Subject: Foldable camera quadcopter for our web shop

Hello,

We sell gadgets and gifts online and want a foldable camera quadcopter for first-time pilots. It is a cheap product, so cost settles most arguments. We expect to sell 200,000 a year.

Folded, it has to go into a pouch of 150 x 130 x 60 mm. Opened for flight, it should stay within a 300 mm square, propellers included. Ready to fly it may weigh 130 g at most. Our listing and transport papers are prepared for a 3.7 V battery, about 16 W in steady flight and at least 7 minutes of flight on a charge. Customers charge it from a phone charger with a micro USB plug. It flies indoors, and outdoors in calm, dry weather.

The camera must look level ahead and, when the user wants it, at least 70 degrees down. The picture goes live to a phone up to 30 m away. The handset must keep control out to 80 m.

It travels in a plain parcel, ready to use, and nobody at the customer's end will read much of the manual. With similar products most returns come from broken propellers, batteries forced in the wrong way and folding joints that go slack. So a customer should be able to change a propeller blade with one small screwdriver, without upsetting anything else. The battery must not go home the wrong way round. The folding joints should still hold firmly, open and folded, after 1,000 foldings.

Beginners land hard and grab it anywhere. It should survive a fall of 1 m onto a wooden floor, and a push of 15 N at a rotor with the drone open.

How you make it, and where you buy the parts, is up to you.

Kind regards

**Design reasoning**

**What the brief turns into**

I aim at 100 g flying mass. Mouldings tend to come out heavy, so I size the lift for 112 g, or 28 g a rotor. Three loads matter:
- Flight: 0.27 N a rotor in hover, about 1.5 times that at full throttle.
- Hard landing: 10 g on one leg, 0.1 kg x 98 m/s² = 10 N.
- A hand: 15 N at a rotor.

**Folding into the pouch**

1. *Two storeys of arms.* Each arm swings about a vertical post and lies along the body. If all four lay at one height, front and rear arms would sit side by side. That adds at least 15 mm on each flank (half a pod and half an arm), for over 120 mm in a 130 mm pouch. I put the front arms 28 mm above the rear ones instead. The rear hubs reach 26.3 mm above the floor and a folded front arm's underside lies at 30.9 mm, so they pass with at least 4.6 mm between them. The price is a long leg under each front arm, and an order: rear arms fold first, because the front legs sweep through their open position. Nobody will look that up, so the arms need a moulded 1 and 2, which the model lacks.

2. *Rotor discs of 108 mm.* Rotor centres stand about 160 mm apart across and 157 mm along, so the open drone sweeps about 269 x 265 mm. The front discs pass the nose with under 3 mm in plan. Larger discs would need longer arms, and the folded front pods already reach past the tail.

**Seven minutes from 16 W**

3. *Large, slow, geared rotors.* Lifting 28 g with a 108 mm disc draws air down at 3.5 m/s and needs 0.27 N x 3.5 m/s = 0.95 W at best. A 55 mm propeller straight on the motor needs twice that, which costs far more than the gear loss it saves.

4. *The motor lies in the arm.* An upright 16 mm can with its 3.2 mm pinion and two walls makes a pod about 21 mm deep, against 13.7 mm. Even with the rear pods right on the floor, that uses up the 4.6 mm between the storeys. An 8 x 16 mm coreless motor fits along an arm 11.5 mm wide. A 9-tooth pinion drives a 48-tooth crown gear, 5.33 to 1.

5. *Torque and speed.* I estimate 2.2 mN m at 6,800 rpm in hover, and 3.4 mN m at 8,400 rpm for full lift. At 1.4 A the motor gives 0.58 mN m/A x 1.4 x 5.33 x 0.85 = 3.7 mN m, and I count on 3.4. It would draw 6 A blocked, so at 1.4 A it still runs at 60,000 x (1 - 1.4/6) = 46,000 rpm, or 8,600 at the rotor. Lift grows with speed squared: 28 g x (8,400/6,800)² = 43 g. This takes 3.7 V at the motors; each 0.1 V lost on the way costs the rotor 300 rpm at the same current, so lift on a part-used cell has to be measured.

6. *Rotor bearings.* A hardened 1.47 mm steel shaft runs in two oil-filled bronze bushes. Lift pulls the gear's hub against the lower bush, which sets the mesh without shims.

7. *The cell.* 0.65 Ah x 3.7 V x 0.8 usable / 16 W = 0.12 h.

**Joints that stay firm**

8. *Steel clicks.* An ABS detent would creep under constant load. Each hinge gets a leaf of hard stainless strip, 0.2 mm thick, whose V drops into notches on the arm's eye. It holds about 35 mN m; the rotor's reaction is 5 mN m at most.

9. *Propped posts.* Each eye turns on a hollow 5 mm post. A spigot of the top shell enters the post and a screw ties the two, so the post is held at both ends.

10. *The open stop is the weak point.* The narrow body leaves a lever of about 9 mm from hinge to stop. A 15 N push at the rotor becomes 15 x 75/9.3 = 121 N there. I make the neck solid at that place, and still expect local yield before 15 N. The stop must therefore bear 9.3 x 15/7 = 20 mm from the hinge, on an arm wall thickened beside the leads, with a bracket that clears the folded front legs. There 15 N presses no harder than 7 N does now, which leaves nothing in hand on an estimate, so the new stop has to hold 15 N in a push test.

**Propellers and batteries that customers handle**

11. *Hinged blades.* Polypropylene blades turn freely through ±90° on posts, so they lie back for the parcel and give way when they strike. One screw from above frees a rotor; two more underneath free its blades. The gear stays shut in the pod.

12. *A keyed pack.* The cell sits in a slide-in case with its own protection and USB charging board. A 1.4 mm rail on one side of the lid passes only through a matching notch, so a turned pack stops at the mouth. A thumb latch catches 0.8 mm deep.

**The view and the links**

13. *Tilt by hand.* A servo would add mass, cost and another thing to break. Two foam washers, squeezed from 1.5 to 1.0 mm, hold the head anywhere from level to 80° down. Foam takes a set, so their grip needs a test after warm storage.

14. *Two boards.* The flight board above the battery holds the handset's receiver and the motor switches. The video board sits in the vented belly. Each has its own aerial.

15. *Leads.* Motor leads are gripped in the neck, leave beside the eye and take a slack loop. The lamp socket has three ways with the middle one empty, so a motor plug there closes no circuit.

**Making, at 200,000 a year**

- Shells, arms, covers, hubs, camera and battery case: injection moulded ABS. It takes tapping screws and solvent cement. Walls are about 1 mm, and the arms are channels open below, so their cores draw straight out.
- Headlight bezel and light strip: moulded blue PC.
- Blades: PP. Pinions: PA6. Crown gears and hub carriers: acetal.
- Rotor shafts: headed, knurled, hardened and ground 420 stainless.
- Detent springs, contact springs and terminals: stamped strip.
- Foam pieces: die cut.
- Four circuit boards (flight, video, lamps, battery): FR4, reflow soldered, with lamps, contact springs and leads soldered afterwards.
- Bought: motors, bushes, cell, camera module, lamps, switch, thermistor, plugs, sockets and 38 tapping screws of 1.4 mm in two lengths.

**Assembly**

1. Build each arm: bushes, motor with pinion, gear and shaft. Press on the hub carrier while the pod is open and the shaft's head can rest on an anvil. Close the cover with its hook and three screws.
2. Build the camera head in its cradle and screw it under the lower body. Tape in the video board and close the belly.
3. Drop in the detent springs, then the arms; a ramp under each eye pushes its spring back.
4. Screw down the flight board, drop in the lamps, and push in six plugs from above.
5. Fit the top shell, with the light strip already staked in it, with six screws from below.
6. Screw on the rotors and slide in the battery.

**Check against the brief**

| Target | Verdict |
|---|---|
| Pouch 150 x 130 x 60 mm | Met: about 128 x 91 x 54.3 mm with blades along the arms; about 113 mm wide if the rear rotors stay turned 20° outward; the brackets of the wider rear stops will add up to 10 mm to the 128 |
| 300 mm square open | Met: about 269 x 265 mm |
| 130 g | Met by estimate, 100 to 115 g; to be weighed |
| 3.7 V, 16 W | Met by estimate: 4.1 A x 3.7 V = 15.2 W in hover |
| 7 minutes | 7.2 by calculation; to be flown |
| Camera 70° down | Met: 80° |
| 30 m picture, 80 m control | To be tested |
| Micro USB charging | Not shown yet: the pulled-out pack has a 9 x 4 mm opening for the plug, but its socket has still to be drawn and tried |
| Blade change with one screwdriver | Met: three screws, all with the same cross slot, and the gear stays shut in |
| Battery one way only | Met: less 0.4 mm of play, the 1.4 mm rail overlaps the mouth by 1 mm; to be tried by force |
| 1,000 foldings | To be tested |
| Outdoors in calm air | To be flown; full lift is about 1.5 times the weight by estimate, at 3.7 V |
| 1 m fall | Missed: the hinges are the likely casualty; their eyes and posts still have to be sized for the 130 g limit, 0.13 kg x 9.8 m/s² x 1 m = 1.3 J, which may add weight, and then drop tested |
| 15 N at a rotor | Missed: I expect local yield at the hinge from 7 to 12 N; besides the wider stop, eyes and posts must be sized for a push up or down, 15 N x 75 mm = 1.1 N m |
| Plain parcel, ready to use | Leaves the line complete; its box has to be designed and drop tested |
| Low cost | Not costed; to be priced at 200,000 a year before release |

Also open: moulding play lets an open arm rock by about a degree until thrust takes it up. That is 1.3 mm at the rotor; a wave washer over each eye must take out this slack. Nothing stops a customer from putting a clockwise rotor on an anticlockwise corner. A wrong one flips the drone at take-off with its blades turning, so every blade and arm has an arrow for its direction of rotation moulded in, 4.2 mm long on a blade and 8 mm on an arm. A blade right over its arm hides the arm's arrow; turned 20° aside it leaves both in view, and on the right corner they point nearly the same way. Arrows don't prevent the mistake: the carriers' flats and the blades' pivots must differ between the two hands. The controller also stops all four motors once the drone leans past 60°; with lift of 1.5 times the weight it cannot hold its height beyond 48° anyway. The model below still lacks these washers and keys, the numbers on the arms, the USB socket, the wider stop and the stronger hinges, and cannot be released without them. The four motor plugs also fit each other's sockets, so the line sends each lead to its own corner, and runs the motors one by one before packing to catch a swap.

design.py (build123d, millimetres) builds the pieces and their assembly, and ends with product, the parts list, where each made piece names the folder of its shop programs. Its other words: bodies: what moves as one, the first standing still; joins: how the copies of a body hold; joints: a tree, each at 0 in the pose drawn; after: joints that move first; holds_by: the pair that keeps a setting, or hand, or load; flexible: thin and springy; stops: copies that meet at the end of a range; couples: gears, screws, belts and cables; cables: drawn only; order: each copy with the way it comes from, and how far; show: about six seconds of the product at work; set: formed after fitting; comes_out: pulls right out; limbs: a latch, tab or flap that bends as part of its piece; yearly: how many are made in a year; spec: the ratings, loads, sizes and flows of such a product; drives: what moves each axis; balances: it walks, flies, swims or balances. Part 1 of 3:

FILE: design.py
"""Folding camera quadcopter: four geared coreless motors in swing-out arms, a tilting camera and a slide-in battery."""

import functools
import itertools
import math

from build123d import *


# Mouldings
WALL = 1.0
SKIN = 1.1  # wall of the shells, the camera and the arms' covers
RIB = 1.0
DRAFT, ROUND_DRAFT = 0.6, 1
PLAY = 0.1
TIGHT, ON_KNURL = 0.04, 0.01  # interference of the bushes, and of bores on a knurl, whose teeth bite 0.05 deeper
LEAD_IN = 0.3
BLEND_R = 0.5  # on the edges of the nose, the waist and the arms
UP, DOWN = 1, -1
ABOVE, BELOW = (0, 0, 1), (0, 0, -1)
SIDES = (1, -1)

# Tapping screws and their bosses
SCREW_D, SCREW_HEAD_D, SCREW_HEAD_H = 1.4, 2.7, 1.16
SCREW_LONG, SCREW_SHORT = 5, 4
PILOT_D, PILOT_DEPTH, SHORT_PILOT, CLEAR_D = 1.1, 4.6, 3.7, 1.6
BOSS_D, WELL_D, POST_D, SEAT = 3.2, 3.0, 5.0, 1.0
SPIGOT_D, SPIGOT_H = 2.9, 1.2  # the top shell's bosses enter the posts and prop them
PIN_D, STAKE_D, STAKE_H = 1.6, 3.0, 0.7

# Arms: hinge x and y, height of the arm's top, hinge to rotor along the arm, sweep from abeam, angle at which it clicks in folded, and at which a squeeze lands it on the body
FRONT = dict(x=22, y=-34.7, z=43.2, reach=72.5, sweep=30.5, fold=120, land=123.3)
REAR = dict(x=22, y=31, z=15.2, reach=74.5, sweep=32.5, fold=122, land=126.9)
CRANK = 8.5  # the hinge stands this far beside the arm's centre line
ARM_HALF, ARM_DEPTH = 5.75, 12.3
NECK_TOP, NECK_BOTTOM = -2, -9.5
STEP_AT, STEP_SKEW, STEP_RUN = 20, 21, 1.5
RAMP = (19.5, 26)
ELBOW_R, THROAT_R, ELBOW_ANGLE = 9, 3.5, 59
EYE_R, EYE_BORE = 3.7, 5.1  # a running fit on the post
CAM_R, CAM_OVERRUN = 4.6, 30  # the eye is this large where the detent spring rides on it
CAM_FOOT_R, CAM_RAMP = 3.5, 1.8  # its lower edge is a ramp that pushes the spring back as the arm goes on
NOTCH_APEX, NOTCH_FLOOR, NOTCH_LEAD = 3.5, 3.8, 4  # square V notches; the open one is turned past the stop, so that the spring holds the arm against it
DETENT_T, DETENT_W, DETENT_L, DETENT_SPAN, DETENT_V, DETENT_R = 0.2, 5, 17.4, 15.8, 1.6, 0.8  # leaf spring
DETENT_BACK, DETENT_DROP = 5.1, 0.3  # its ledges lie this far from the hinge, and its floor this far under the eye
DETENT_LEDGE_H, KEEPER_ENDS, KEEPER_T, KEEPER_H = 3.4, (-4.4, -6.9), 1.2, 2.2  # a keeper before the leaf holds it upright against its ledges
STOP_AT, STOP_T, STOP_H = DETENT_L / 2 + PLAY, 1.8, 7  # the open arm's stop
COLLAR_D, COLLAR_H, GUSSET_W = 5.6, 2, 1.2  # under the chin, a collar round each front hinge's screw well, and two ribs from its flanks to the tub
STOPS_BEAR_AT, NECK_GUSSET, NECK_POCKET_D, NECK_POCKET_AT = 9.3, 3, 3.4, (3.3, -5.5)  # a pocket in the solid neck
LEAD_EXIT_AT, LEAD_GROOVE_L, LEAD_GROOVE_W, LEAD_GROOVE_FLOOR, LEAD_GROOVE_ANGLE = 4.8, 10.8, 1.4, -3.6, -16
VENT_D, VENT_FIRST, VENT_PITCH, VENT_Y, VENT_PAIRS = 2.5, 12.6, 4.9, 2.6, 3
EAR_X, EAR_Y, EAR_D, EAR_TOP, COVER_SEAT = -11.6, 5.9, 3.0, -3, -8.5
COVER_POST_D, COVER_START, COVER_SWING, ROOT_SCREW_AT = 4.8, 11.5, 9, 32
COVER_VENT_AT, COVER_VENT = -31, (10, 5)

# Pods, legs and feet
POD_R, POD_DISC_R, POD_DISC_H, POD_EDGE_R = 9.6, 8.3, 1.4, 0.8
BAND_SHIFT, BAND_TOP, LATCH_W, LATCH_SILL = 1.2, -6.3, 4.4, -8.8
HOOK_R, HOOK_ANGLE, BARB, BARB_Z = POD_R - WALL, 24, 0.55, LATCH_SILL + PLAY / 2
POD_RIB_D, POD_RIB_TOP, POD_RIB_ANGLES = 2.4, -1.3, (42, -42)
CORNER_RIB_D, CORNER_RIB_AT = 1.8, (-7.9, 5.9)
SLOTS, SLOT_IN, SLOT_OUT, SLOT_ANGLE = 3, 2.6, 4.2, 70
TUBE_D, TUBE_TOP = 5.0, 0.6
TUBE_BOTTOM, TUBE_BORE = -6.2, 2.2
LEG_TOP, LEG_TIP = (0.8, 8.4, 13), (1.3, 5.4, 7.8)  # inner face, outer face, width
LEG_CORE = 29.6
LEG_FLOOR, RIM_T, RIM_TOP, RIM_DRAFT = 1.8, 1.3, -8.9, 2  # the cover's floor over a leg, and the rim that stiffens it
LEDGE_IN, LEDGE_ANGLES = 8.3, (35, 65, -35, -65)  # ribs in the pod on which that rim bears
FOOT_AT, FOOT_SIZE, FRONT_FOOT_H = (-3.2, 5.8), (3.6, 1.6), 1.8

# Drive: coreless motor along the arm, pinion and crown gear
MOTOR_D, MOTOR_L, MOTOR_FACE, MOTOR_Z = 8, 16, 8.9, -5.4
MOTOR_SHAFT_D, MOTOR_SHAFT_L = 1, 4
MOTOR_STOP_W, MOTOR_CLEAR, MOTOR_FLOAT = 2.4, 2.2, 0.25  # the end stops keep clear of the motor's shaft and leads
SADDLES = [(-MOTOR_FACE - SKIN, -MOTOR_FACE), (-MOTOR_FACE - MOTOR_L - MOTOR_FLOAT, SKIN - MOTOR_FACE - MOTOR_L)]  # from and to, at the can's nose and tail
CHEEK_DEPTH, REST_W = 1.4, 4  # the saddles reach this far past the can's middle; width of the cover's rests under them
MODULE, PINION_TEETH, CROWN_TEETH, SHIFT, BACKLASH, PRESSURE = 0.3, 9, 48, 0.4, 0.08, math.radians(20)
RATIO = CROWN_TEETH / PINION_TEETH
PINION_PITCH_R = MODULE * PINION_TEETH / 2
PINION_TIP_R, PINION_ROOT_R, PINION_L, PINION_AT = PINION_PITCH_R + (1 + SHIFT) * MODULE, 1.05, 3.2, 8.6
CROWN_IN, CROWN_OUT, CROWN_ROOT = 7.1, 8, MOTOR_Z - PINION_TIP_R - PLAY
CROWN_TIP = MOTOR_Z - PINION_TIP_R + 2 * MODULE  # full-depth teeth: the contact ratio is 1.39, and 1.14 with the end float taken up
CROWN_BACK, CROWN_HUB_D, CROWN_HUB_BOTTOM, SPOKES, SPOKE_W = -8.4, 3.6, -9.6, 4, 1.3
BUSH_BORE, BUSH_D, BUSH_L, BUSH_PROUD = 1.5, 3, 2, 0.2
SHAFT_D, SHAFT_TOP, SHAFT_HEAD_D, SHAFT_HEAD_H = 1.47, 3.7, 2.4, 0.6
END_FLOAT, PIP_D, PIP_GAP = 0.1, 2, 0.15  # a pip on the cover stands this far under the shaft's head
CARRIER_BOTTOM = TUBE_TOP + BUSH_PROUD + END_FLOAT
GEAR_SEAT_D, GEAR_SEAT_TOP, HUB_SEAT_D, HUB_SEAT_FOOT = 1.55, -6.8, 1.36, CARRIER_BOTTOM  # knurled; the upper knurl passes through the bushes

# Rotors; heights count from the arm's top
HUB_W, PIVOT_AT, PIVOT_D, HUB_HOLE_D = 7.2, 6.2, 3.0, 2.9
HUB_BOSS_D, HUB_BOSS_BOTTOM, HUB_BOTTOM, HUB_TOP, PLATE_BOTTOM, PLATE_TOP = 6, 4.9, 5.8, 7.1, 9.5, 11.1
CARRIER_D = 4
CARRIER_FLATS, FLATS_FOOT, CARRIER_TOP, HUB_PLAY = 3, 4.7, 8, 0.06  # the hub slips over two flats
ROOT_R, ROOT_END, ROOT_EDGE_R, TIP_R, HUB_STOP_D = 3.0, 16.5, 0.6, 1.6, 1.4
PIVOT_PILOT = 3.5
GATE_ROOM = 0.7  # between the hub's boss and a blade's heel, on which the stub of its gate stands
ROTOR_ASIDE = 20  # a folded rear rotor is turned this far from the body
ARM_MARK, BLADE_MARK, MARK_H = (-32, 8), (6.5, 4.2), 0.3  # arrows for the way of rotation: place along arm or blade, and length; raised on the arm, sunk in the blade's root
CAMBER, BLADE_SECTIONS = 0.06, 21
NOSE_T, TRAIL_T = 0.2, 0.3  # at the parting line on the round nose, and at the trailing edge
# inner control points of the aerofoil's faces: share of the chord from the trailing edge, and of the thickness; the tail tapers late, so that it fills
AEROFOIL = [(0.07, 1.2), (0.6, 1), (0.99, 1.3)]
# radius, leading edge (ahead, height), trailing edge (behind, height), thickness
BLADE_ROWS = [(9, 2.4, 8.3, -2.4, 8.0, 1), (10.5, 3.2, 8.5, -3.2, 7.4, 1.1), (12.5, 4.7, 8.8, -4.7, 6.5, 1.1), (15, 5.5, 9.0, -6.5, 5.5, 1.1), (18.5, 5.7, 9.0, -7.9, 4.9, 1.1),
              (24, 5.6, 8.9, -7.5, 5.1, 1.1), (33, 5.2, 8.6, -6.3, 5.6, 1), (43, 4.7, 8.2, -5.0, 6.0, 0.9), (54, 4.2, 7.8, -3.6, 6.4, 0.8)]

# Canopy: y, centre height, valley x and z, ridge x and z, crown, shoulder radius and height, half width and its height
CANOPY = [(-81, 44.7, 5.5, 44.6, 12.6, 47.0, 47.7, 5.0, 47.2, 20.6, 41), (-74.5, 46.3, 7.9, 46.3, 12.5, 48.2, 48.9, 5.5, 48.0, 22.5, 41),
          (-66, 47.6, 8.8, 47.5, 12.3, 49.0, 49.6, 5.0, 48.5, 24.9, 41), (-55, 48.4, 9.0, 48.1, 12.1, 49.3, 49.6, 4.0, 48.1, 26.6, 41),
          (-41, 48.6, 9.2, 48.3, 12.0, 49.2, 49.2, 3.3, 47.3, 27.0, 41), (-25, 48.1, 9.3, 47.9, 11.8, 48.6, 48.2, 3.0, 45.7, 26.3, 40.5),
          (-8, 47.3, 9.4, 47.1, 11.7, 47.7, 46.9, 3.5, 44.2, 26.0, 38.5), (10, 46.1, 9.5, 45.9, 11.7, 46.4, 45.3, 3.5, 42.8, 26.0, 37),
          (26, 44.0, 9.6, 43.9, 11.8, 44.6, 43.8, 3.5, 41.3, 26.0, 35.5), (44, 39.6, 9.7, 39.6, 12.0, 40.6, 40.0, 3.5, 37.5, 26.0, 32)]
# Chin, at the canopy's first rows: centre height, height under the lamps, corner radius
CHIN = [(40.5, 36.7, 5.0), (37.6, 35.0, 5.5), (33.9, 33.0, 5.0), (31.0, 31.0, 4.0), (30.6, 30.6, 3.5), (30.6, 30.6, 3.5), (30.6, 30.6, 3.5)]
NOSE_Y, NOSE_R = -79.5, 52
SEAM, CHIN_Z, SKIRT_Z, SKIRT_END = 41.7, 31.6, 26, (11.5, 13.3)
WAIST, WAIST_Y, CHEEK_POINT = 16.1, -14, (32, -33)
TAIL_Y, TAIL_KNEE, TAIL_TOP = 42.5, 24, (34, 44)
SHOULDER = [(12, 14), (26.5, 25.7, 1.5), (26.5, 35, 1.5), (18, TAIL_Y), (12, TAIL_Y)]
TRAY = [(13.9, 15.5), *SHOULDER[1:3], (19.1, 41.6), (13.9, 41.6)]
SHOULDER_TOP = [(14.5, 29), (17.2, 26.1), (28, 22)]
SHOULDER_RIBS, SHOULDER_RIB_D, SHOULDER_RIB_TOP = (28, 30.3, 32.6), 1.5, 22.3
SHOULDER_RIM, WINDOW_X = REAR["z"] + SEAM - FRONT["z"], 20.3
GILLS, GILL_L, GILL_IN = [(-4.5, 45.6), (5.5, 44.9), (15.5, 44.0)], 3, 12.4  # y and height of each notch's foot
TUB_HALF, TUB_FRONT, TUB_BACK, BELLY_Z = 14.9, -45.7, 41.3, 3.6
TUB_WALL = 1.1  # belly walls, deck and ribs of the lower body
WING_TIP, WING_X, WING_T = -54, 13.6, 1.6
DECK_Z, LEDGE_Z = 21.5, 36  # battery floor and board ledge
DECK_WINDOWS = [(-41.8, 14, 4.5), (-12.5, 21.4, 32), (25.5, 21.4, 17)]  # y, width and length
WALL_GAP, LEAD_SLOT, WALL_END = (-11, 10), (18.6, 20.4), 23.5
TAIL_VENTS, TAIL_VENT_PITCH, TAIL_VENT_W, TAIL_VENT_TOP = 5, 4.4, 2.2, 17
NOSE_SCREW, POST_L, BOSS_L = (19.5, -60), 10.5, 14
BELLY_SCREWS, BELLY_POST_H = [(10, -40), (-10, 37)], 3
BELLY_VENTS, BELLY_VENT_PITCH, BELLY_VENT_X, BELLY_VENT_SIZE = 15, 4.5, 6.2, (9.6, 2.8)

# Lamps, button and light strip
LAMP_X, LAMP_Z, LAMP_D, LAMP_L, LAMP_BOARD_Y = 16, 42, 5, 8.6, -69.6
BEZEL_T, LENS_D, LENS_H = 2, 8.6, 0.9
LAMP_BOARD, LAMP_SLOT_X, LAMP_PADS = (40, 7, 0.8), 8, (-1.3, 1.3)
BUTTON_Y, BUTTON_D, BUTTON_TOP, BUTTON_SEAT, BUTTON_TRAVEL = -18.5, 9.6, 47.9, 46.2, 0.25
BUTTON_LIFT, BUTTON_GRIP, BUTTON_STEM_D, BUTTON_CORE_D = 0.4, 1.5, 4.3, 1.9  # it is pressed this deep onto the switch's plunger, with its flange under the seat
BUTTON_RING = (2.1, 3)  # the groove in its face
STRIP_Y, STRIP_L, STRIP_W, STRIP_FLARE, STRIP_TOP = 2.5, 22.5, 4.4, 6.6, (47.5, 46.0)
STRIP_SEAT, STRIP_PIN_X, STRIP_EAR_W, STRIP_EAR_T = 44.6, 4.8, 4.6, 1.4
SWITCH_SIDE, SWITCH_BODY_H, SWITCH_H, PLUNGER_D, PLUNGER_FOOT = 4.5, 3, 5, 2.5, 1.5

# Camera, about its tilt axis
CAMERA_AT, CAMERA_TILT = (0, -59.5, 19.3), 80
CAMERA_L, CAMERA_FACE, CAMERA_BACK, CAMERA_R = 11, (17.8, 13.6), (19.6, 14), 2.2
RECESS, LENS_RING_D, LENS_HOLE_D = (12.4, 8.6, 1), 7, 4
BARREL_D, BARREL_END, CHEEK_T, CAP_D, CAP_END = 10.6, 11.6, 1.7, 7.6, 16.3
CAP_UNDER = BARREL_END + CHEEK_T + 3 * PLAY
AXLE_D, AXLE_FLAT, AXLE_IN, KEY_R, KEY_ANGLE = 4, 1.3, CAMERA_BACK[0] / 2 - SKIN, 3.3, 50
WASHER_D, WASHER_BORE, WASHER_T, WASHER_SEAT = 8.4, 4.2, 1.5, BARREL_END - 0.9  # foam, squeezed by a third
AXLE_TIGHT, CHEEK_BEVEL = 0.08, (3.2, 0.8)  # press fit of the caps; the cheeks' lead-in for the washers begins this far ahead of the axis, and is this deep
SENSOR_SIDE, SENSOR_L, CAMERA_SCREW = 8, 5.5, (5.9, 3.9)
CRADLE_Y, CRADLE_ROOF, CRADLE_SCREW, CRADLE_BAR_Y, CHEEK_BACK = (-56.5, -46), CHIN_Z - 2, (8, -48.4), -50.6, (10.1, -53.2)
RIBBON_SLOT, RIBBON_Y = (13.6, 1.4), -51.5  # it passes the 12.5 mm end of a 24-way ribbon

# Battery
PACK_HALF, PACK_FRONT, PACK_BACK, PACK_SPLIT, PACK_TOP = 13.7, -28.5, 41.5, 28, 34
PACK_WALL = 0.9  # it leaves 25.6 for a pouch that may be 25.5 wide
RAIL_X, RAIL_W, RAIL_H = 12, 1.2, 1.4  # a rail on one side of the lid: the pack goes in one way only
CELL, CELL_Y, CELL_VOLTS = (25, 40, 8), 17.5, 3.7
NTC_D, NTC_L, NTC_Y, NTC_PADS = 2, 4, 3, [(5, -10), (6.8, -10)]
CATCH_W, CATCH_T, CATCH_ROOT, CATCH_Y, CATCH_H, THUMB_END, CATCH_TURN = 14, 1.5, 24.5, 36, 1.15, 44.5, 5.6
PACK_PLAY, PACK_OVERRUN = 0.35, 0.4  # room over the pack, and how far it can be pushed in past its latch
PACK_BOARD, PACK_BOARD_Y, PACK_BOARD_Z, PACK_PINS = (24.8, 22, 0.8), -16, 23.6, [(9.5, -8), (-9.5, -23.5)]
PACK_RIB_X, LIP_H, WINDOW_ENDS = (9, 11.5), 1.2, (23.2, 32.2)
USB_Y, USB_W = -17.5, 9
CONTACT_X, STRIP_T, TERMINAL_W, TERMINAL_H, TERMINAL_FOOT = 4, 0.3, 4, 7.5, 4
CONTACT_W, CONTACT_TAIL_W, CONTACT_Y, CONTACT_FOOT, CONTACT_HEEL, CONTACT_TOE, CONTACT_R = 3, 1.2, -31, 22.2, 1.75, 1.6, 0.6
CONTACT_LEAN, CONTACT_BACK = 13, 50
CELL_PADS = [(0.2, -7), (-3.6, -7)]
PACK_BOTTOM, PACK_BOARD_TOP, TERMINAL_Y = DECK_Z + PLAY / 2, PACK_BOARD_Z + PACK_BOARD[2], PACK_FRONT + PACK_WALL + 2.5 * PLAY

# Flight and WiFi boards
BOARD_R, BOARD_HOLE_D, TAIL_HOLE_D, LED_HOLE_D, LED_PITCH = 1.5, 1.7, 1.4, 0.9, 2.54
FLIGHT_BOARD, FLIGHT_Y, FLIGHT_SCREW = (29, 55, 0.8), -11.5, (9.5, -30.6)
BOARD_RIB_Y = 1
FLIGHT_TOP = LEDGE_Z + FLIGHT_BOARD[2]
# Molex Pico-EZmate, 1.2 mm pitch: the socket's side walls, length toward its pins and toward its mouth, and height; the plug drops in from above
PLUG_PITCH, SOCKET_SIDE, SOCKET_BACK, SOCKET_MOUTH, SOCKET_H, SOCKET_FLOOR = 1.2, 0.6, 2, 2.5, 1.55, 0.35
PLUG_BACK, PLUG_KEY = 1.2, 0.4
SOCKET_ROW, REAR_SOCKET_Y, MOTOR_SOCKET_X = -35.7, 12.7, 10.6
LAMP_SOCKET, LINK_SOCKET = (-4.7, SOCKET_ROW), (2.4, SOCKET_ROW)
LAMP_WAYS, LAMP_PINS = 3, (1, 3)  # the middle way is empty, so that a motor's plug closes no circuit here
LEAD_D, AERIAL_PAD, LINK_VOLTS = 0.7, (3.8, 13.7), 3.7
BAROMETER_AT, FOAM, FOAM_R, FOAM_WINDOW_D = (-9.5, -16), (6.4, 6.4, 2), 1, 3.4
WIFI_BOARD, WIFI_Y, TAPE, TAPE_Y = (24, 42, 0.8), 13, (20, 12, 1), 10
RIBBON_SOCKET_Y, WIFI_MODULE_Y = -2.5, 23
WIFI_Z = DECK_Z - TUB_WALL - TAPE[2]
WIFI_LINK_PADS = [(10.3, y) for y in (0, -2, -4, -6)]


def polar(r, degrees, about=(0, 0)):
    return about[0] + r * math.cos(math.radians(degrees)), about[1] + r * math.sin(math.radians(degrees))


def mirrored(half):
    """The corners of an outline's right half, followed by those of its left."""
    return [*half, *((-p[0], *p[1:]) for p in reversed(half) if p[0])]


def evenly(rows, count):
    """Rows at even steps of their first size, on curves that pass through the given ones without overshoot."""
    rates = [[(v - u) / (b[0] - a[0]) for u, v in zip(a, b)] for a, b in zip(rows, rows[1:])]
    slopes = [rates[0], *([2 * p * q / (p + q) if p * q > 0 else 0 for p, q in zip(a, b)] for a, b in zip(rates, rates[1:])), rates[-1]]
    for i in range(count):
        at = rows[0][0] + (rows[-1][0] - rows[0][0]) * i / (count - 1)
        k = max(k for k in range(len(rates)) if rows[k][0] <= at)
        h = rows[k + 1][0] - rows[k][0]
        t = (at - rows[k][0]) / h
        yield [(1 + 2 * t) * (1 - t) ** 2 * a + t * (1 - t) ** 2 * h * p + t * t * (3 - 2 * t) * b + t * t * (t - 1) * h * q for a, b, p, q in zip(rows[k], rows[k + 1], slopes[k], slopes[k + 1])]


def outline(corners, inset=0.0):
    """A sketch through corners (x, y) or (x, y, radius)."""
    with BuildSketch() as sketch:
        Polygon(*(c[:2] for c in corners), align=None)
        for x, y, radius in (c for c in corners if len(c) == 3):
            fillet(sketch.vertices().sort_by_distance((x, y, 0))[0], radius)
        if inset:
            offset(amount=-inset, kind=Kind.INTERSECTION)
    return sketch.sketch


def plate(x0, x1, y0, y1, radius=0.0):
    return outline([(x, y, radius) if radius else (x, y) for x, y in ((x0, y0), (x1, y0), (x1, y1), (x0, y1))])


def drafted(sketch, root, tip, at=None, angle=DRAFT):
    """A prism from height root to height tip that narrows toward the tip; it has the sketch's size at height at (the root if left out)."""
    neutral = Plane(origin=(0, 0, root if at is None else at), z_dir=(0, 0, math.copysign(1, tip - root)))
    prism = Solid.extrude(Pos(0, 0, root) * sketch.face(), (0, 0, tip - root))
    return prism.draft([f for f in prism.faces() if abs(f.normal_at().Z) < 0.5], neutral, angle)


def pin(d, root, tip, x=0.0, y=0.0, angle=DRAFT):
    """A round boss, or the core pin of a hole, d across at its root."""
    length = abs(tip - root)
    axis = Plane(origin=(x, y, root), x_dir=(1, 0, 0), z_dir=(0, 0, tip - root))
    return Solid.make_cone(d / 2, d / 2 - length * math.tan(math.radians(angle)), length, axis) if angle else Solid.make_cylinder(d / 2, length, axis)


def hole(d, z0, z1, x=0.0, y=0.0):
    return pin(d, z0, z1, x, y, angle=0)


def lead_in(d, mouth, way, x=0.0, y=0.0):
    """The chamfer at the mouth of a bore d across."""
    return pin(d + LEAD_IN, mouth, mouth + way * (LEAD_IN + PLAY), x, y, angle=30)


def rib(x0, x1, y0, y1, root, tip):
    """A rib with that size at its tip."""
    return drafted(plate(min(x0, x1), max(x0, x1), min(y0, y1), max(y0, y1)), root, tip, at=tip)


def across(profile, x0=-60.0, x1=60.0):
    """A side profile (y, z), drawn across from x0 to x1."""
    return Solid.extrude(Plane.YZ.offset(x0) * outline(profile).face(), (x1 - x0, 0, 0))


def along(profile, y0=-100.0, y1=100.0):
    """A profile (x, z), drawn along from y0 to y1."""
    return Solid.extrude(Plane.XZ.offset(-y0) * outline(profile).face(), (0, y1 - y0, 0))


def pair(*solids):
    """Solids of the left side, and their mirror images."""
    return [*solids, *(s.mirror(Plane.YZ) for s in solids)]


def screw_well(x, y, mouth, top):
    """The recess for a screw's head, and its hole through a seat whose far face is at top."""
    way = math.copysign(1, top - mouth)
    floor = top - way * SEAT
    return [pin(WELL_D + 2 * abs(floor - mouth) * math.tan(math.radians(DRAFT)) - PLAY, mouth, floor, x, y), hole(CLEAR_D, floor, top + way * PLAY, x, y)]


def pilot(x, y, mouth, way, depth=PILOT_DEPTH):
    return pin(PILOT_D + PLAY / 2, mouth, mouth + way * depth, x, y)


def arm_place(arm, side):
    """Where an arm's rotor axis stands, with +X outboard along the arm; side 1 is the left."""
    ahead = math.copysign(1, arm["y"])
    heading = ahead * arm["sweep"] if side > 0 else 180 - ahead * arm["sweep"]
    return Location((side * arm["x"], arm["y"], arm["z"]), (0, 0, heading)) * Pos(arm["reach"], -hand(arm, side) * CRANK, 0)


def hand(arm, side):
    """1 where the hinge lies to the left of the arm's centre line, seen outboard, and -1 for its mirror image."""
    return -side * int(math.copysign(1, arm["y"]))


def on_arm(arm, side, x, y, z):
    return tuple((arm_place(arm, side) * Pos(x, hand(arm, side) * y, z)).position)


# ---------------------------------------------------------------- arms


def elbow_point(arm, distance, out=0.0):
    """A point along the neck's straight outer edge, counted from the eye."""
    return polar(distance, -ELBOW_ANGLE, polar(EYE_R + out, 270 - ELBOW_ANGLE, (-arm["reach"], CRANK)))


def throat_centre(arm):
    rise = ARM_HALF + THROAT_R - CRANK
    return -arm["reach"] + math.sqrt((EYE_R + THROAT_R) ** 2 - rise**2), ARM_HALF + THROAT_R


def arm_plan(arm, inset=0.0):
    """Arm and cranked neck from above: with the eye, or, for the channel inside, clear of it."""
    hinge, throat = (-arm["reach"], CRANK), throat_centre(arm)
    corner = elbow_point(arm, (elbow_point(arm, 0, -inset)[1] + ARM_HALF - inset) / math.sin(math.radians(ELBOW_ANGLE)), -inset)
    with BuildSketch() as plan:
        add(outline([(0, inset - ARM_HALF), (0, ARM_HALF - inset), (throat[0], ARM_HALF - inset), throat, hinge, elbow_point(arm, 0, -inset), (*corner, ELBOW_R - inset)]))
        with Locations(throat):
            Circle(THROAT_R + inset, mode=Mode.SUBTRACT)
        with Locations(hinge):
            Circle(EYE_R + inset - WALL + PLAY if inset else EYE_R, mode=Mode.SUBTRACT if inset else Mode.ADD)
    return plan.sketch


def underside(arm, rise=0.0):
    """The arm's lower edge from the side: shallow neck, ramp, full depth."""
    x, lean = -arm["reach"], rise * 0.2
    return [(x - 15, NECK_BOTTOM + rise), (x + RAMP[0] + lean, NECK_BOTTOM + rise), (x + RAMP[1] + lean, rise - ARM_DEPTH), (25, rise - ARM_DEPTH)]


def below_arm(arm, rise=0.0):
    edge = underside(arm, rise)
    return along([*edge, (edge[-1][0], -60), (edge[0][0], -60)], -30, 30)


def arm_hull(arm, inset=0.0):
    """Arm and pod as one body, or with inset the room inside them; it runs on below the lower edge."""
    low, lean = -ARM_DEPTH - 1, math.tan(math.radians(ROUND_DRAFT))
    step = [(-40, NECK_TOP - inset), (inset / 2 - STEP_RUN, NECK_TOP - inset), (inset / 2, -inset), (80, -inset), (80, -20), (-40, -20)]
    r, disc = POD_R - inset, POD_DISC_R - inset
    with BuildPart() as hull:
        add(drafted(arm_plan(arm, inset), low, 1, at=NECK_BOTTOM))
        add(Pos(STEP_AT - arm["reach"], 0) * Rot(0, 0, -STEP_SKEW) * along(step, -50, 50), mode=Mode.INTERSECT)
        if not inset:
            fillet(hull.faces().sort_by(Axis.Z)[-1].edges().filter_by(Axis.X), BLEND_R)
        with BuildSketch(Plane.XZ):
            add(outline([(0, low), (r - low * lean, low), (r, 0.3 - inset, POD_EDGE_R), (disc, 0.3 - inset), (disc, POD_DISC_H - inset, POD_EDGE_R), (0, POD_DISC_H - inset)]))
        revolve(axis=Axis.Z)
        add(pin(2 * r + 0.2, low, BAND_TOP - inset, BAND_SHIFT, angle=ROUND_DRAFT))
    return hull.part


def cover_screws(arm):
    return [(EAR_X, EAR_Y), (EAR_X, -EAR_Y), (ROOT_SCREW_AT - arm["reach"], 0)]


def motor_room(beyond=0.0):
    """The saddles and rests close this tightly round the can."""
    tail, nose = SADDLES[1][0] - beyond, SADDLES[0][1] + beyond
    return Solid.make_cylinder((MOTOR_D - TIGHT) / 2, nose - tail, Plane(origin=(tail, 0, MOTOR_Z), z_dir=(1, 0, 0)))


def motor_way():
    """The way in between the saddles' cheeks, with its lead-in."""
    half, low = (MOTOR_D - TIGHT) / 2, MOTOR_Z - CHEEK_DEPTH
    return across(mirrored([(half, MOTOR_Z), (half, low + 2 * LEAD_IN), (half + LEAD_IN, low)]), SADDLES[1][0], SADDLES[0][1])


def neck_fill(arm):
    """The neck is solid from the eye to behind the place where the stop bears on it, and a gusset leads from there into the elbow's wall"""
    start, end = Vector(elbow_point(arm, STOPS_BEAR_AT)), Vector(STOPS_BEAR_AT - arm["reach"] - STOP_T, ARM_HALF)
    plan = outline([(-8, -STOP_T - NECK_GUSSET - 3), (-5, -STOP_T - NECK_GUSSET), (NECK_GUSSET - 5, -STOP_T), (8, -STOP_T), (8, 14), (-8, 14)])
    return Plane(origin=(start + end) / 2, x_dir=end - start, z_dir=(0, 0, 1)) * drafted(plan, 0, NECK_BOTTOM - PLAY, at=NECK_BOTTOM - PLAY)


def groove_place(arm):
    """The mouth of the groove in the neck's top; x runs out along it."""
    return Location((*elbow_point(arm, LEAD_EXIT_AT), 0), (0, 0, LEAD_GROOVE_ANGLE))


def lead_groove(arm):
    """It grips the motor's leads, whose plug comes up edgewise through its far end, and which leave beside the eye"""
    return groove_place(arm) * rib(-1.5, LEAD_GROOVE_L, -LEAD_GROOVE_W / 2, LEAD_GROOVE_W / 2, NECK_TOP + 1, LEAD_GROOVE_FLOOR)


def detent_notches(arm):
    """Where the spring's nose rests with the arm open and folded"""
    wide = CAM_R + 0.5
    notch = outline([(r, side * (r - NOTCH_APEX)) for r, side in ((NOTCH_FLOOR, -1), (wide, -1), (wide, 1), (NOTCH_FLOOR, 1))])
    top = NECK_BOTTOM - DETENT_DROP + DETENT_W + 0.4
    return [Pos(-arm["reach"], CRANK) * Rot(0, 0, 180 + arm["sweep"] - turn) * drafted(notch, NECK_BOTTOM - 1, top, at=NECK_BOTTOM) for turn in (-NOTCH_LEAD, arm["fold"])]


def cam_sector(arm, r0, r1, more=0):
    inboard = 180 + arm["sweep"]
    return Pos(-arm["reach"], CRANK) * sector(r0, r1, inboard - arm["fold"] - CAM_OVERRUN - more, inboard + CAM_OVERRUN + more)


def cam_ramp(arm):
    """What the ramp takes off the cam's lower edge"""
    wide, top = CAM_R + PLAY, NECK_BOTTOM + CAM_RAMP
    cone = Solid.make_cone(CAM_FOOT_R, wide, CAM_RAMP, Plane((-arm["reach"], CRANK, NECK_BOTTOM)))
    return Solid.extrude(Pos(0, 0, top - PLAY / 2) * cam_sector(arm, EYE_R - 0.5, wide + 0.5, 2).face(), (0, 0, PLAY / 2 - CAM_RAMP)) - cone


def arm_core_pins(arm):
    """What the underside of an arm has beside its room: notches for the cover's posts, pilots, the eye's bore, ramp and notches, and the neck's pocket."""
    low = -ARM_DEPTH - 1
    return [*(pin(COVER_POST_D + 6 * PLAY, low, COVER_SEAT, x - 1.5 * PLAY, y) for x, y in cover_screws(arm)[:2]), *(pilot(x, y, COVER_SEAT, UP) for x, y in cover_screws(arm)),
            pin(EYE_BORE, NECK_BOTTOM, NECK_TOP, -arm["reach"], CRANK), lead_in(EYE_BORE, NECK_BOTTOM, UP, -arm["reach"], CRANK), cam_ramp(arm), *detent_notches(arm),
            pin(NECK_POCKET_D, NECK_BOTTOM, LEAD_GROOVE_FLOOR - SKIN, NECK_POCKET_AT[0] - arm["reach"], NECK_POCKET_AT[1] + CRANK)]


def latch_window():
    return rib(POD_R - 1, POD_R + 3, -LATCH_W / 2, LATCH_W / 2, BAND_TOP + 1, LATCH_SILL) - pin(2 * POD_R + 0.44, LATCH_SILL - 1, 0, angle=ROUND_DRAFT)


def sector(r0, r1, start, end):
    with BuildSketch() as fan:
        Circle(r1)
        if r0:
            Circle(r0, mode=Mode.SUBTRACT)
        Polygon((0, 0), *(polar(2 * r1, start + (end - start) * k / 4) for k in range(5)), align=None, mode=Mode.INTERSECT)
    return fan.sketch


def pod_ledges():
    return [Rot(0, 0, angle) * rib(LEDGE_IN, POD_R + BAND_SHIFT, -SKIN / 2, SKIN / 2, POD_DISC_H, RIM_TOP) for angle in LEDGE_ANGLES]


def way_mark(x, length, root, tip):
    """An arrow toward +Y for the way of rotation; an arm or blade of the other hand gets its mirror image."""
    half, head, stem = length / 2, length * 0.4, length * 0.14
    return Pos(x, 0) * drafted(outline(mirrored([(stem, -half), (stem, half - head), (head, half - head), (0, half)])), root, tip)


def shape_arm(arm):
    with BuildPart() as part:
        add(arm_hull(arm))
        for side in SIDES:
            add(pin(EAR_D, COVER_SEAT, EAR_TOP, EAR_X, side * EAR_Y))
            add(pin(CORNER_RIB_D + 0.2, -ARM_DEPTH, -0.4, CORNER_RIB_AT[0], side * CORNER_RIB_AT[1]))
        for angle in POD_RIB_ANGLES:
            add(pin(POD_RIB_D, BAND_TOP - 0.5, POD_RIB_TOP, *polar(POD_R - 0.35, angle)))
        add(arm_hull(arm, WALL).cut(*(pin(EAR_D - PLAY, 0, COVER_SEAT, x, y) for x, y in cover_screws(arm)[:2]), neck_fill(arm), *pod_ledges()), mode=Mode.SUBTRACT)
        add(below_arm(arm), mode=Mode.SUBTRACT)
        add([latch_window(), lead_groove(arm)], mode=Mode.SUBTRACT)
        # bearing tube, sunk in the pod's top, with a seat at each end, in which gear and carrier keep the bushes
        add(pin(2 * (SLOT_OUT + WALL), POD_DISC_H - 0.5, TUBE_TOP - SKIN))
        add(pin(TUBE_D + PLAY, TUBE_TOP, TUBE_BOTTOM))
        add(hole(2 * SLOT_OUT, TUBE_TOP, POD_DISC_H), mode=Mode.SUBTRACT)
        add(pin(TUBE_BORE, TUBE_BOTTOM, TUBE_TOP), mode=Mode.SUBTRACT)
        for end, way in ((TUBE_TOP, DOWN), (TUBE_BOTTOM, UP)):
            add(hole(BUSH_D - TIGHT, end, end + way * (BUSH_L - BUSH_PROUD)), mode=Mode.SUBTRACT)
            add(lead_in(BUSH_D - TIGHT, end, way), mode=Mode.SUBTRACT)
        # saddles and end stops of the motor
        inner = ARM_HALF - WALL / 2
        for x0, x1 in SADDLES:
            add(drafted(plate(x0, x1, -inner, inner), -WALL / 2, MOTOR_Z - CHEEK_DEPTH, at=MOTOR_Z + MOTOR_CLEAR))
        for x in (-MOTOR_FACE, -MOTOR_FACE - MOTOR_L - MOTOR_FLOAT - RIB):
            add(Pos(x, -MOTOR_STOP_W / 2, MOTOR_Z + MOTOR_CLEAR) * Solid.make_box(RIB, MOTOR_STOP_W, -MOTOR_Z - MOTOR_CLEAR - WALL / 2))
        add([motor_room(), motor_way()], mode=Mode.SUBTRACT)
        add(pin(BOSS_D, -WALL / 2, COVER_SEAT, *cover_screws(arm)[2]))
        # the arms drawn here carry clockwise rotors, whose blades pass over this place toward +Y
        add(way_mark(*ARM_MARK, -WALL / 2, MARK_H))
        # cooling holes over the motor, and slots round the bearing tube
        with BuildSketch(Plane.XY.offset(POD_DISC_H)):
            with Locations((-VENT_FIRST - VENT_PITCH * (VENT_PAIRS - 1) / 2, 0)):
                with GridLocations(VENT_PITCH, 2 * VENT_Y, VENT_PAIRS, 2):
                    Circle(VENT_D / 2)
        extrude(amount=-POD_DISC_H - WALL - PLAY, mode=Mode.SUBTRACT)
        with BuildSketch(Plane.XY.offset(TUBE_TOP)):
            with PolarLocations(0, SLOTS):
                add(sector(SLOT_IN, SLOT_OUT, -SLOT_ANGLE / 2, SLOT_ANGLE / 2))
        extrude(amount=-SKIN, mode=Mode.SUBTRACT)
        # the eye's cam
        with BuildSketch(Plane.XY.offset(NECK_BOTTOM)):
            add(cam_sector(arm, EYE_R - 0.5, CAM_R))
        extrude(amount=NECK_TOP - NECK_BOTTOM, taper=DRAFT)
        add(arm_core_pins(arm), mode=Mode.SUBTRACT)
    return part.part


def other_hand(part):
    with BuildPart() as image:
        add(part)
        mirror(about=Plane.XZ, mode=Mode.REPLACE)
    return image.part


@functools.cache
def make_front_left_arm():
    return shape_arm(FRONT)


def make_front_right_arm():
    return other_hand(make_front_left_arm())


@functools.cache
def make_rear_right_arm():
    return shape_arm(REAR)


def make_rear_left_arm():
    return other_hand(make_rear_right_arm())


def leg(inset=0.0):
    """The front leg: flat toward the body, round outboard. With inset, its core."""
    depth, length = (LEG_CORE if inset else FRONT["z"] - ARM_DEPTH), FRONT["z"] - ARM_DEPTH
    with BuildPart() as part:
        for down in (-LEG_FLOOR if inset else 0, depth):
            inner, outer, width = (a + (b - a) * down / length for a, b in zip(LEG_TOP, LEG_TIP))
            inner, outer, half = inner + inset, outer - inset, width / 2 - inset
            with BuildSketch(Plane.XY.offset(-ARM_DEPTH - down)):
                thick = outer - inner
                add(outline([(inner, -half, thick * 0.2), (outer, -half * 0.8, thick * 0.7), (outer, half * 0.8, thick * 0.7), (inner, half, thick * 0.2)]))
        loft(ruled=True)
        if not inset:
            chamfer(part.faces().sort_by(Axis.Z)[0].edges(), 0.4)
    return part.part


def cover_wells(arm):
    return [cut for x, y in cover_screws(arm) for cut in screw_well(x, y, -ARM_DEPTH, COVER_SEAT)]


def pod_tray(inset=0.0):
    """The cover's rim round the pod and back to the two screws, or with inset the room inside it"""
    half = ARM_HALF - WALL - PLAY - inset
    with BuildSketch() as plan:
        with Locations((BAND_SHIFT / 2, 0)):
            SlotCenterToCenter(BAND_SHIFT, 2 * (HOOK_R - PLAY / 2 - inset))
        add(plate(SADDLES[0][1] if inset else EAR_X - 1, 0, -half, half))
    return plan.sketch


def shape_cover(arm):
    floor, gap = SKIN - ARM_DEPTH, WALL + PLAY
    with BuildPart() as part:
        with BuildSketch(Plane.XY.offset(-ARM_DEPTH)):
            add(arm_plan(arm, gap))
            add(pod_tray())
            with Locations((COVER_START - arm["reach"], 0)):
                Rectangle(30, 30, align=(Align.MAX, Align.CENTER), mode=Mode.SUBTRACT)
        extrude(amount=ARM_DEPTH)
        add(below_arm(arm, SKIN), mode=Mode.INTERSECT)
        add(below_arm(arm), mode=Mode.SUBTRACT)
        # a tray that bears on the ledges in the pod and leads the foot's load to the screws; its pip backs the rotor shaft
        tray_floor = LEG_FLOOR - ARM_DEPTH if arm is FRONT else floor
        add(drafted(pod_tray(), floor, RIM_TOP, angle=RIM_DRAFT))
        add(drafted(pod_tray(RIM_T), RIM_TOP, tray_floor), mode=Mode.SUBTRACT)
        add(rib(EAR_X - 2, SADDLES[0][0], -REST_W, REST_W, RIM_TOP + 1, tray_floor), mode=Mode.SUBTRACT)
        add(hole(PIP_D, tray_floor, CROWN_HUB_BOTTOM - SHAFT_HEAD_H - PIP_GAP))
        for x, y in cover_screws(arm):
            add(pin(COVER_POST_D + PLAY, -ARM_DEPTH, COVER_SEAT, x, y))
        # rests that clamp the motor in the arm's saddles, and the outlet of its cooling air
        add(rib(*SADDLES[1], -REST_W / 2, REST_W / 2, floor, RIM_TOP))
        add(motor_room(LEAD_IN), mode=Mode.SUBTRACT)
        with BuildSketch(Plane.XY.offset(floor)):
            with Locations((COVER_VENT_AT, 0)):
                SlotOverall(*COVER_VENT)
        extrude(amount=-SKIN, mode=Mode.SUBTRACT)
        # hook that goes into the pod's window before the cover is swung shut
        hook = [(HOOK_R - 1.1, -ARM_DEPTH), (HOOK_R, -ARM_DEPTH), (HOOK_R, BARB_Z), (HOOK_R + BARB, BARB_Z), (HOOK_R + BARB, BARB_Z + 0.5),
                (HOOK_R + 0.1, BARB_Z + 1.3), (HOOK_R - 0.9, BARB_Z + 1.3), (HOOK_R - 1.1, BARB_Z - 0.4)]
        with BuildSketch(Plane(origin=(BAND_SHIFT, 0), x_dir=polar(1, -HOOK_ANGLE / 2), z_dir=polar(1, -HOOK_ANGLE / 2 - 90))):
            add(outline(hook))
        revolve(axis=Axis((BAND_SHIFT, 0, 0), ABOVE), revolution_arc=HOOK_ANGLE)
        foot_h = FRONT_FOOT_H if arm is FRONT else arm["z"] - ARM_DEPTH
        with BuildSketch(Plane.XY.offset(-ARM_DEPTH)):
            with Locations(*((FOOT_AT[0], side * FOOT_AT[1]) for side in SIDES)):
                SlotOverall(*FOOT_SIZE)
        extrude(amount=-foot_h, taper=2)
        if arm is FRONT:
            add(leg())
            add(leg(SKIN), mode=Mode.SUBTRACT)
        add(cover_wells(arm), mode=Mode.SUBTRACT)
    return part.part


@functools.cache
def make_front_left_cover():
    return shape_cover(FRONT)


def make_front_right_cover():
    return other_hand(make_front_left_cover())


@functools.cache
def make_rear_right_cover():
    return shape_cover(REAR)


def make_rear_left_cover():
    return other_hand(make_rear_right_cover())


# ---------------------------------------------------------------- drive


def pinion_half_angle(r):
    """Half the angle that a pinion tooth takes up at radius r."""
    involute = lambda a: math.tan(a) - a
    base = PINION_PITCH_R * math.cos(PRESSURE)
    return (math.pi / 2 + 2 * SHIFT * math.tan(PRESSURE)) / PINION_TEETH + involute(PRESSURE) - involute(math.acos(min(base / r, 1)))


def make_pinion():
    base_r = PINION_PITCH_R * math.cos(PRESSURE)
    radii = [base_r + (PINION_TIP_R - base_r) * k / 4 for k in range(5)]
    flank = [polar(r, math.degrees(pinion_half_angle(r))) for r in radii]
    foot = polar(PINION_ROOT_R - 0.1, math.degrees(pinion_half_angle(base_r)))
    with BuildSketch() as tooth:
        with BuildLine():
            Spline(*flank)
            Polyline((foot[0], 0), foot, flank[0])
            Line(flank[-1], (flank[-1][0], 0))
            mirror(about=Plane.XZ)
        make_face()
    with BuildPart() as part:
        with BuildSketch():
            Circle(PINION_ROOT_R)
            with PolarLocations(0, PINION_TEETH):
                add(tooth.sketch)
            Circle((MOTOR_SHAFT_D - ON_KNURL) / 2, mode=Mode.SUBTRACT)
        extrude(amount=PINION_L)
        add(lead_in(MOTOR_SHAFT_D - ON_KNURL, 0, UP), mode=Mode.SUBTRACT)
    return part.part


def crown_tooth():
    """At each radius a crown tooth is the rack tooth that rolls with the pinion there."""
    with BuildPart() as tooth:
        for r in (CROWN_IN, (CROWN_IN + CROWN_OUT) / 2, CROWN_OUT):
            rolling = r / RATIO
            slope = math.tan(math.acos(PINION_PITCH_R * math.cos(PRESSURE) / rolling))
            half = lambda z: math.pi * r / CROWN_TEETH - rolling * pinion_half_angle(rolling) - BACKLASH / 2 + (MOTOR_Z - rolling - z) * slope
            with BuildSketch(Plane.YZ.offset(r)):
                Polygon(*mirrored([(half(CROWN_ROOT), CROWN_ROOT), (half(CROWN_TIP), CROWN_TIP)]), align=None)
        loft(ruled=True)
    return tooth.part


def make_crown_gear():
    tooth = crown_tooth()
    with BuildPart() as part:
        with BuildSketch(Plane.XY.offset(CROWN_BACK)):
            Circle(CROWN_OUT + 0.05)
            Circle(CROWN_IN - 0.2, mode=Mode.SUBTRACT)
        extrude(amount=CROWN_ROOT - CROWN_BACK)
        with BuildSketch(Plane.XY.offset(CROWN_BACK)):
            with PolarLocations(CROWN_IN / 2, SPOKES):
                Rectangle(CROWN_IN, SPOKE_W)
        extrude(amount=WALL)
        add(pin(CROWN_HUB_D, CROWN_BACK, TUBE_BOTTOM - BUSH_PROUD - 0.02))
        add(pin(CROWN_HUB_D, CROWN_BACK, CROWN_HUB_BOTTOM))
        add(hole(GEAR_SEAT_D - ON_KNURL, CROWN_HUB_BOTTOM, 0), mode=Mode.SUBTRACT)
        add(lead_in(GEAR_SEAT_D, CROWN_HUB_BOTTOM, UP), mode=Mode.SUBTRACT)
        with PolarLocations(0, CROWN_TEETH, start_angle=180 / CROWN_TEETH):
            add(tooth)
    return part.part


def shaft_profile(stock=0.0):
    """Radius and height from the head to the tip, with that grinding stock on the journal and the tip."""
    gear, journal, hub = GEAR_SEAT_D / 2, SHAFT_D / 2 + stock, HUB_SEAT_D / 2
    return [(SHAFT_HEAD_D / 2, CROWN_HUB_BOTTOM), (gear, CROWN_HUB_BOTTOM), (gear, GEAR_SEAT_TOP), (journal, GEAR_SEAT_TOP + 0.15), (journal, HUB_SEAT_FOOT - 0.15),
            (hub, HUB_SEAT_FOOT), (hub, SHAFT_TOP - 0.3), (hub - 0.15, SHAFT_TOP + stock), (0, SHAFT_TOP + stock)]


def make_rotor_shaft():
    """The knurls on its two seats are rolled, and drawn plain"""
    foot = CROWN_HUB_BOTTOM - SHAFT_HEAD_H
    with BuildPart() as part:
        with BuildSketch(Plane.XZ):
            add(outline([(0, foot), (SHAFT_HEAD_D / 2, foot, 0.2), *shaft_profile()]))
        revolve(axis=Axis.Z)
    return part.part


def carrier_head(play=0.0):
    """The carrier's upper end with its two flats, or with play the hub's socket for it."""
    with BuildSketch() as section:
        Circle((CARRIER_D + play) / 2)
        Rectangle(CARRIER_FLATS + play, 2 * CARRIER_D, mode=Mode.INTERSECT)
    return drafted(section.sketch, FLATS_FOOT, CARRIER_TOP)


def make_hub_carrier():
    """It is pressed on for good, until the shaft's tip meets the floor of its bore, which sets the gear's end float."""
    with BuildPart() as part:
        add(pin(CARRIER_D, FLATS_FOOT, CARRIER_BOTTOM))
        add(carrier_head())
        chamfer(part.faces().sort_by(Axis.Z)[-1].edges(), LEAD_IN / 2)
        add(hole(HUB_SEAT_D - ON_KNURL, CARRIER_BOTTOM, SHAFT_TOP), mode=Mode.SUBTRACT)
        add(lead_in(HUB_SEAT_D - ON_KNURL, CARRIER_BOTTOM, UP), mode=Mode.SUBTRACT)
        add(pilot(0, 0, CARRIER_TOP, DOWN, PIVOT_PILOT), mode=Mode.SUBTRACT)
    return part.part


def make_bush():
    with BuildPart() as part:
        Cylinder(BUSH_D / 2, BUSH_L, align=(Align.CENTER, Align.CENTER, Align.MIN))
        chamfer(part.edges().filter_by(GeomType.CIRCLE), 0.1)
        Hole(BUSH_BORE / 2)
    return part.part


def make_motor():
    """The can of a coreless 816 motor, its shaft end on z = 0."""
    with BuildPart() as part:
        Cylinder(MOTOR_D / 2, MOTOR_L, align=(Align.CENTER, Align.CENTER, Align.MAX))
        fillet(part.edges().filter_by(GeomType.CIRCLE), 0.3)
        add(hole(MOTOR_SHAFT_D + 0.04, 0, 2 - MOTOR_L), mode=Mode.SUBTRACT)
    return part.part


def make_motor_shaft():
    with BuildPart() as part:
        add(hole(MOTOR_SHAFT_D, 2.05 - MOTOR_L, MOTOR_SHAFT_L))
    return part.part

# ---------------------------------------------------------------- rotors


def hub_cores():
    """The socket for the carrier with its lead-in, and the wells of the blades' screws."""
    return [carrier_head(HUB_PLAY), lead_in(CARRIER_D + HUB_PLAY, HUB_BOSS_BOTTOM, UP), *(cut for side in SIDES for cut in screw_well(side * PIVOT_AT, 0, HUB_BOSS_BOTTOM, HUB_TOP))]


def make_hub():
    """One screw, deep in the hole in the plate, holds it on the carrier; the rotor comes off to have a blade changed."""
    with BuildPart() as part:
        with BuildSketch(Plane.XY.offset(HUB_BOTTOM)):
            SlotCenterToCenter(2 * PIVOT_AT, HUB_W)
        extrude(amount=HUB_TOP - HUB_BOTTOM)
        fillet(part.faces().sort_by(Axis.Z)[0].edges(), 0.4)
        add([pin(HUB_BOSS_D, HUB_BOTTOM, HUB_BOSS_BOTTOM), *pair(pin(POST_D, HUB_BOTTOM, HUB_BOSS_BOTTOM, PIVOT_AT))])
        # the boss has a flat toward each blade's heel
        with BuildSketch(Plane.XY.offset(HUB_TOP)):
            Circle(HUB_BOSS_D / 2)
            Rectangle(2 * (PIVOT_AT - ROOT_R - GATE_ROOM), HUB_W, mode=Mode.INTERSECT)
        extrude(amount=PLATE_BOTTOM - HUB_TOP, taper=DRAFT)
        # four posts, each on a rib from the boss, stop the blades at a right angle
        with BuildSketch(Plane.XY.offset(HUB_TOP)):
            for sx, sy in itertools.product(SIDES, SIDES):
                post = (sx * (PIVOT_AT - ROOT_R - HUB_STOP_D / 2), sy * ((HUB_W - HUB_STOP_D) / 2 - PLAY))
                SlotCenterPoint((post[0] * 0.75, post[1] * 0.75), post, HUB_STOP_D)
        extrude(amount=PLATE_BOTTOM - HUB_TOP)
        add([*hub_cores(), *screw_well(0, 0, PLATE_BOTTOM, CARRIER_TOP)], mode=Mode.SUBTRACT)
    return part.part


def make_hub_plate():
    with BuildPart() as part:
        with BuildSketch(Plane.XY.offset(PLATE_BOTTOM)):
            SlotCenterToCenter(2 * PIVOT_AT, HUB_W)
            Circle(HUB_HOLE_D / 2, mode=Mode.SUBTRACT)
        extrude(amount=PLATE_TOP - PLATE_BOTTOM)
        fillet(part.faces().sort_by(Axis.Z)[-1].outer_wire().edges(), 0.4)
        for side in SIDES:
            add(hole(PIVOT_D, HUB_TOP, PLATE_BOTTOM, side * PIVOT_AT))
            add(pilot(side * PIVOT_AT, 0, HUB_TOP, UP, PIVOT_PILOT), mode=Mode.SUBTRACT)
    return part.part


def camber_line(row):
    """Trailing edge, crown and leading edge of a blade's section, about its pivot."""
    r, ahead, lead_z, behind, trail_z, _ = row
    return [Vector(r - PIVOT_AT, y, z) for y, z in ((behind, trail_z), ((ahead + behind) / 2, (lead_z + trail_z) / 2 + 2 * CAMBER * (ahead - behind)), (ahead, lead_z))]


def aerofoil(row):
    """A cambered section with a round nose, thickest ahead of its middle and thin at the trailing edge."""
    trail, crown, lead = camber_line(row)
    rise = crown - (trail + lead) / 2
    points = [(0, TRAIL_T), *((u, share * row[-1]) for u, share in AEROFOIL), (1, NOSE_T)]
    top, bottom = ([trail + (lead - trail) * u + rise * 3 * u * (1 - u) + Vector(0, 0, side * t / 2) for u, t in points] for side in SIDES)
    return Face(Wire([Edge.make_bezier(*top), Edge.make_line(top[-1], bottom[-1]), Edge.make_bezier(*bottom[::-1]), Edge.make_line(bottom[0], top[0])]))


def tip_corners():
    """What is taken off to round the tip's two corners."""
    (r0, ahead0, _, behind0, *_), (r1, ahead1, _, behind1, *_) = BLADE_ROWS[-2:]
    x0, x1, clear = r0 - PIVOT_AT, r1 - PIVOT_AT + PLAY, 2 * PLAY
    keep = outline([(x0, behind0 - 1), (x1, behind1 - clear, TIP_R), (x1, ahead1 + clear, TIP_R), (x0, ahead0 + 1)])
    return [Solid.extrude(face, (0, 0, PLATE_TOP)) for face in (plate(x1 - 2 * TIP_R, x1 + 1, behind0, ahead0 + 1) - keep).faces()]


@functools.cache
def make_anticlockwise_blade():
    sections, corners = [aerofoil(row) for row in evenly(BLADE_ROWS, BLADE_SECTIONS)], tip_corners()
    with BuildPart() as part:
        with BuildSketch(Plane.XY.offset(HUB_TOP + PLAY)):
            length = ROOT_END - PIVOT_AT - ROOT_R
            with Locations((length / 2, 0)):
                SlotCenterToCenter(length, 2 * ROOT_R)
        extrude(amount=PLATE_BOTTOM - HUB_TOP - 2 * PLAY)
        fillet(part.faces().sort_by(Axis.Z)[-1].edges(), ROOT_EDGE_R)
        loft(sections)
        add(corners, mode=Mode.SUBTRACT)
        Hole(PIVOT_D / 2 + PLAY)
        add(lead_in(PIVOT_D + 2 * PLAY, PLATE_BOTTOM - PLAY, DOWN), mode=Mode.SUBTRACT)
        add(way_mark(*BLADE_MARK, PLATE_BOTTOM, PLATE_BOTTOM - PLAY - MARK_H), mode=Mode.SUBTRACT)
    return part.part


def make_clockwise_blade():
    return other_hand(make_anticlockwise_blade())


# ---------------------------------------------------------------- body


def loft_of_halves(halves):
    """A smooth solid through sections that are given by the curves of their right half, as y and control points (x, z)."""
    wires = []
    for y, curves in halves:
        curves = [*curves, *([(-x, z) for x, z in reversed(c)] for c in reversed(curves))]
        points = [[Vector(x, y, z) for x, z in c] for c in curves]
        wires.append(Wire([Edge.make_bezier(*p) if len(p) > 2 else Edge.make_line(*p) for p in points]))
    return Solid.make_loft(wires)


@functools.cache
def canopy(inset=0.0):
    """A sunken centre panel between two ridges that run back from the lamps, with round shoulders."""
    halves = []
    for y, centre, valley_x, valley_z, ridge_x, ridge_z, crown_z, radius, shoulder_z, half, widest in evenly(CANOPY, 17):
        valley, ridge = (valley_x + inset / 5, valley_z - inset), (ridge_x + inset / 5, ridge_z - inset)
        crown, shoulder = ((ridge_x + half - radius) / 2, crown_z - inset), (half - radius - inset / 4, shoulder_z - inset)
        side = (half - inset, widest - inset / 2)
        corner = (side[0] - 0.15, shoulder[1] + (shoulder[1] - crown[1]) * (side[0] - 0.15 - shoulder[0]) / (shoulder[0] - crown[0]))
        foot = (side[0] + 0.4, 2 - inset)
        halves.append((y, [[(0, centre - inset), (valley_x / 2, centre - inset), valley], [valley, ridge], [ridge, crown, shoulder], [shoulder, corner, side], [side, foot], [foot, (0, foot[1])]]))
    return loft_of_halves(halves)


@functools.cache
def chin(inset=0.0):
    halves = []
    for y, half, centre, low, radius in evenly([(row[0], row[-2], *more) for row, more in zip(CANOPY, CHIN)], 12):
        turn, side = (half - radius - inset / 4, low + inset), (half - inset, SEAM + 0.8 + inset)
        halves.append((y, [[(0, centre + inset), (turn[0] * 0.35, centre + inset), (turn[0] * 0.65, turn[1]), turn], [turn, (side[0] - 0.2, turn[1]), side], [side, (0, side[1])]]))
    return loft_of_halves(halves)


def nose(way):
    """All that lies behind the curved front face, which leans away from the seam."""
    with BuildSketch() as plan:
        with BuildLine():
            left, middle, right = (polar(NOSE_R, angle, (0, NOSE_Y + NOSE_R)) for angle in (-45, -90, -135))
            ThreePointArc(left, middle, right)
            Polyline(right, (right[0], 60), (left[0], 60), left)
        make_face()
    return drafted(plan.sketch, SEAM - way * 42, SEAM + way * 42, at=SEAM, angle=1)


def shoulder_plan(inset=0.0):
    return outline(mirrored([(0, SHOULDER[0][1]), *SHOULDER]), inset)


def gill(y, foot, grow=0.0):
    """A saw-tooth notch in the canopy's edge."""
    return across([(y - 2 * GILL_L - grow, foot + 3.2 - grow), (y + grow, foot - grow), (y + 1.2 + grow, foot + 4), (y - 2 * GILL_L - grow, foot + 4)], GILL_IN - grow, WAIST + 2)


@functools.cache
def top_hull(inset=0.0):
    """The top shell as one body, or with inset the room inside it, open at the nose."""
    plan = outline(mirrored([(CHEEK_POINT[0], -90), CHEEK_POINT, (WAIST, WAIST_Y), (WAIST, 50)]), inset * (WAIST - TUB_HALF) / SKIN)  # the skirt hugs the tub
    tail = [(-95, 0), (TAIL_Y + 0.3 - inset, 0), (TAIL_Y - inset, TAIL_KNEE), (TAIL_TOP[0] - inset * 1.1, TAIL_TOP[1]), (TAIL_TOP[0] - 6, 55), (-95, 55)]
    roof = [(x - inset / 3, z - inset) for x, z in SHOULDER_TOP]
    with BuildPart() as hull:
        add(canopy(inset))
        add(drafted(plan, 4, 55, at=SEAM), mode=Mode.INTERSECT)
        add(across(tail), mode=Mode.INTERSECT)
        add(pair(*(gill(y, foot, inset) for y, foot in GILLS)), mode=Mode.SUBTRACT)
        add(drafted(shoulder_plan(inset), 4, 30, at=SHOULDER_RIM) & along(mirrored([*roof, (roof[-1][0], 0)])))
    return hull.part


def below_top_shell():
    """The stepped parting: high round the nose, a skirt along the waist, and down round the shoulders."""
    return across([(-110, SEAM), (WAIST_Y + PLAY, SEAM), (WAIST_Y + 1, SKIRT_Z), (SKIRT_END[0], SKIRT_Z), (SKIRT_END[1], SHOULDER_RIM), (70, SHOULDER_RIM), (70, -20), (-110, -20)])


def battery_mouth():
    """With a notch for the pack's rail"""
    notch = rib(RAIL_X - RAIL_W / 2 - 0.3, RAIL_X + RAIL_W / 2 + 0.3, TAIL_TOP[0], TAIL_Y + 5, PACK_TOP, PACK_TOP + RAIL_H + PACK_PLAY)
    return rib(-PACK_HALF - 0.3, PACK_HALF + 0.3, TAIL_TOP[0], TAIL_Y + 5, 5, PACK_TOP + PACK_PLAY) + notch


def post_top(arm):
    return arm["z"] + NECK_TOP + PLAY
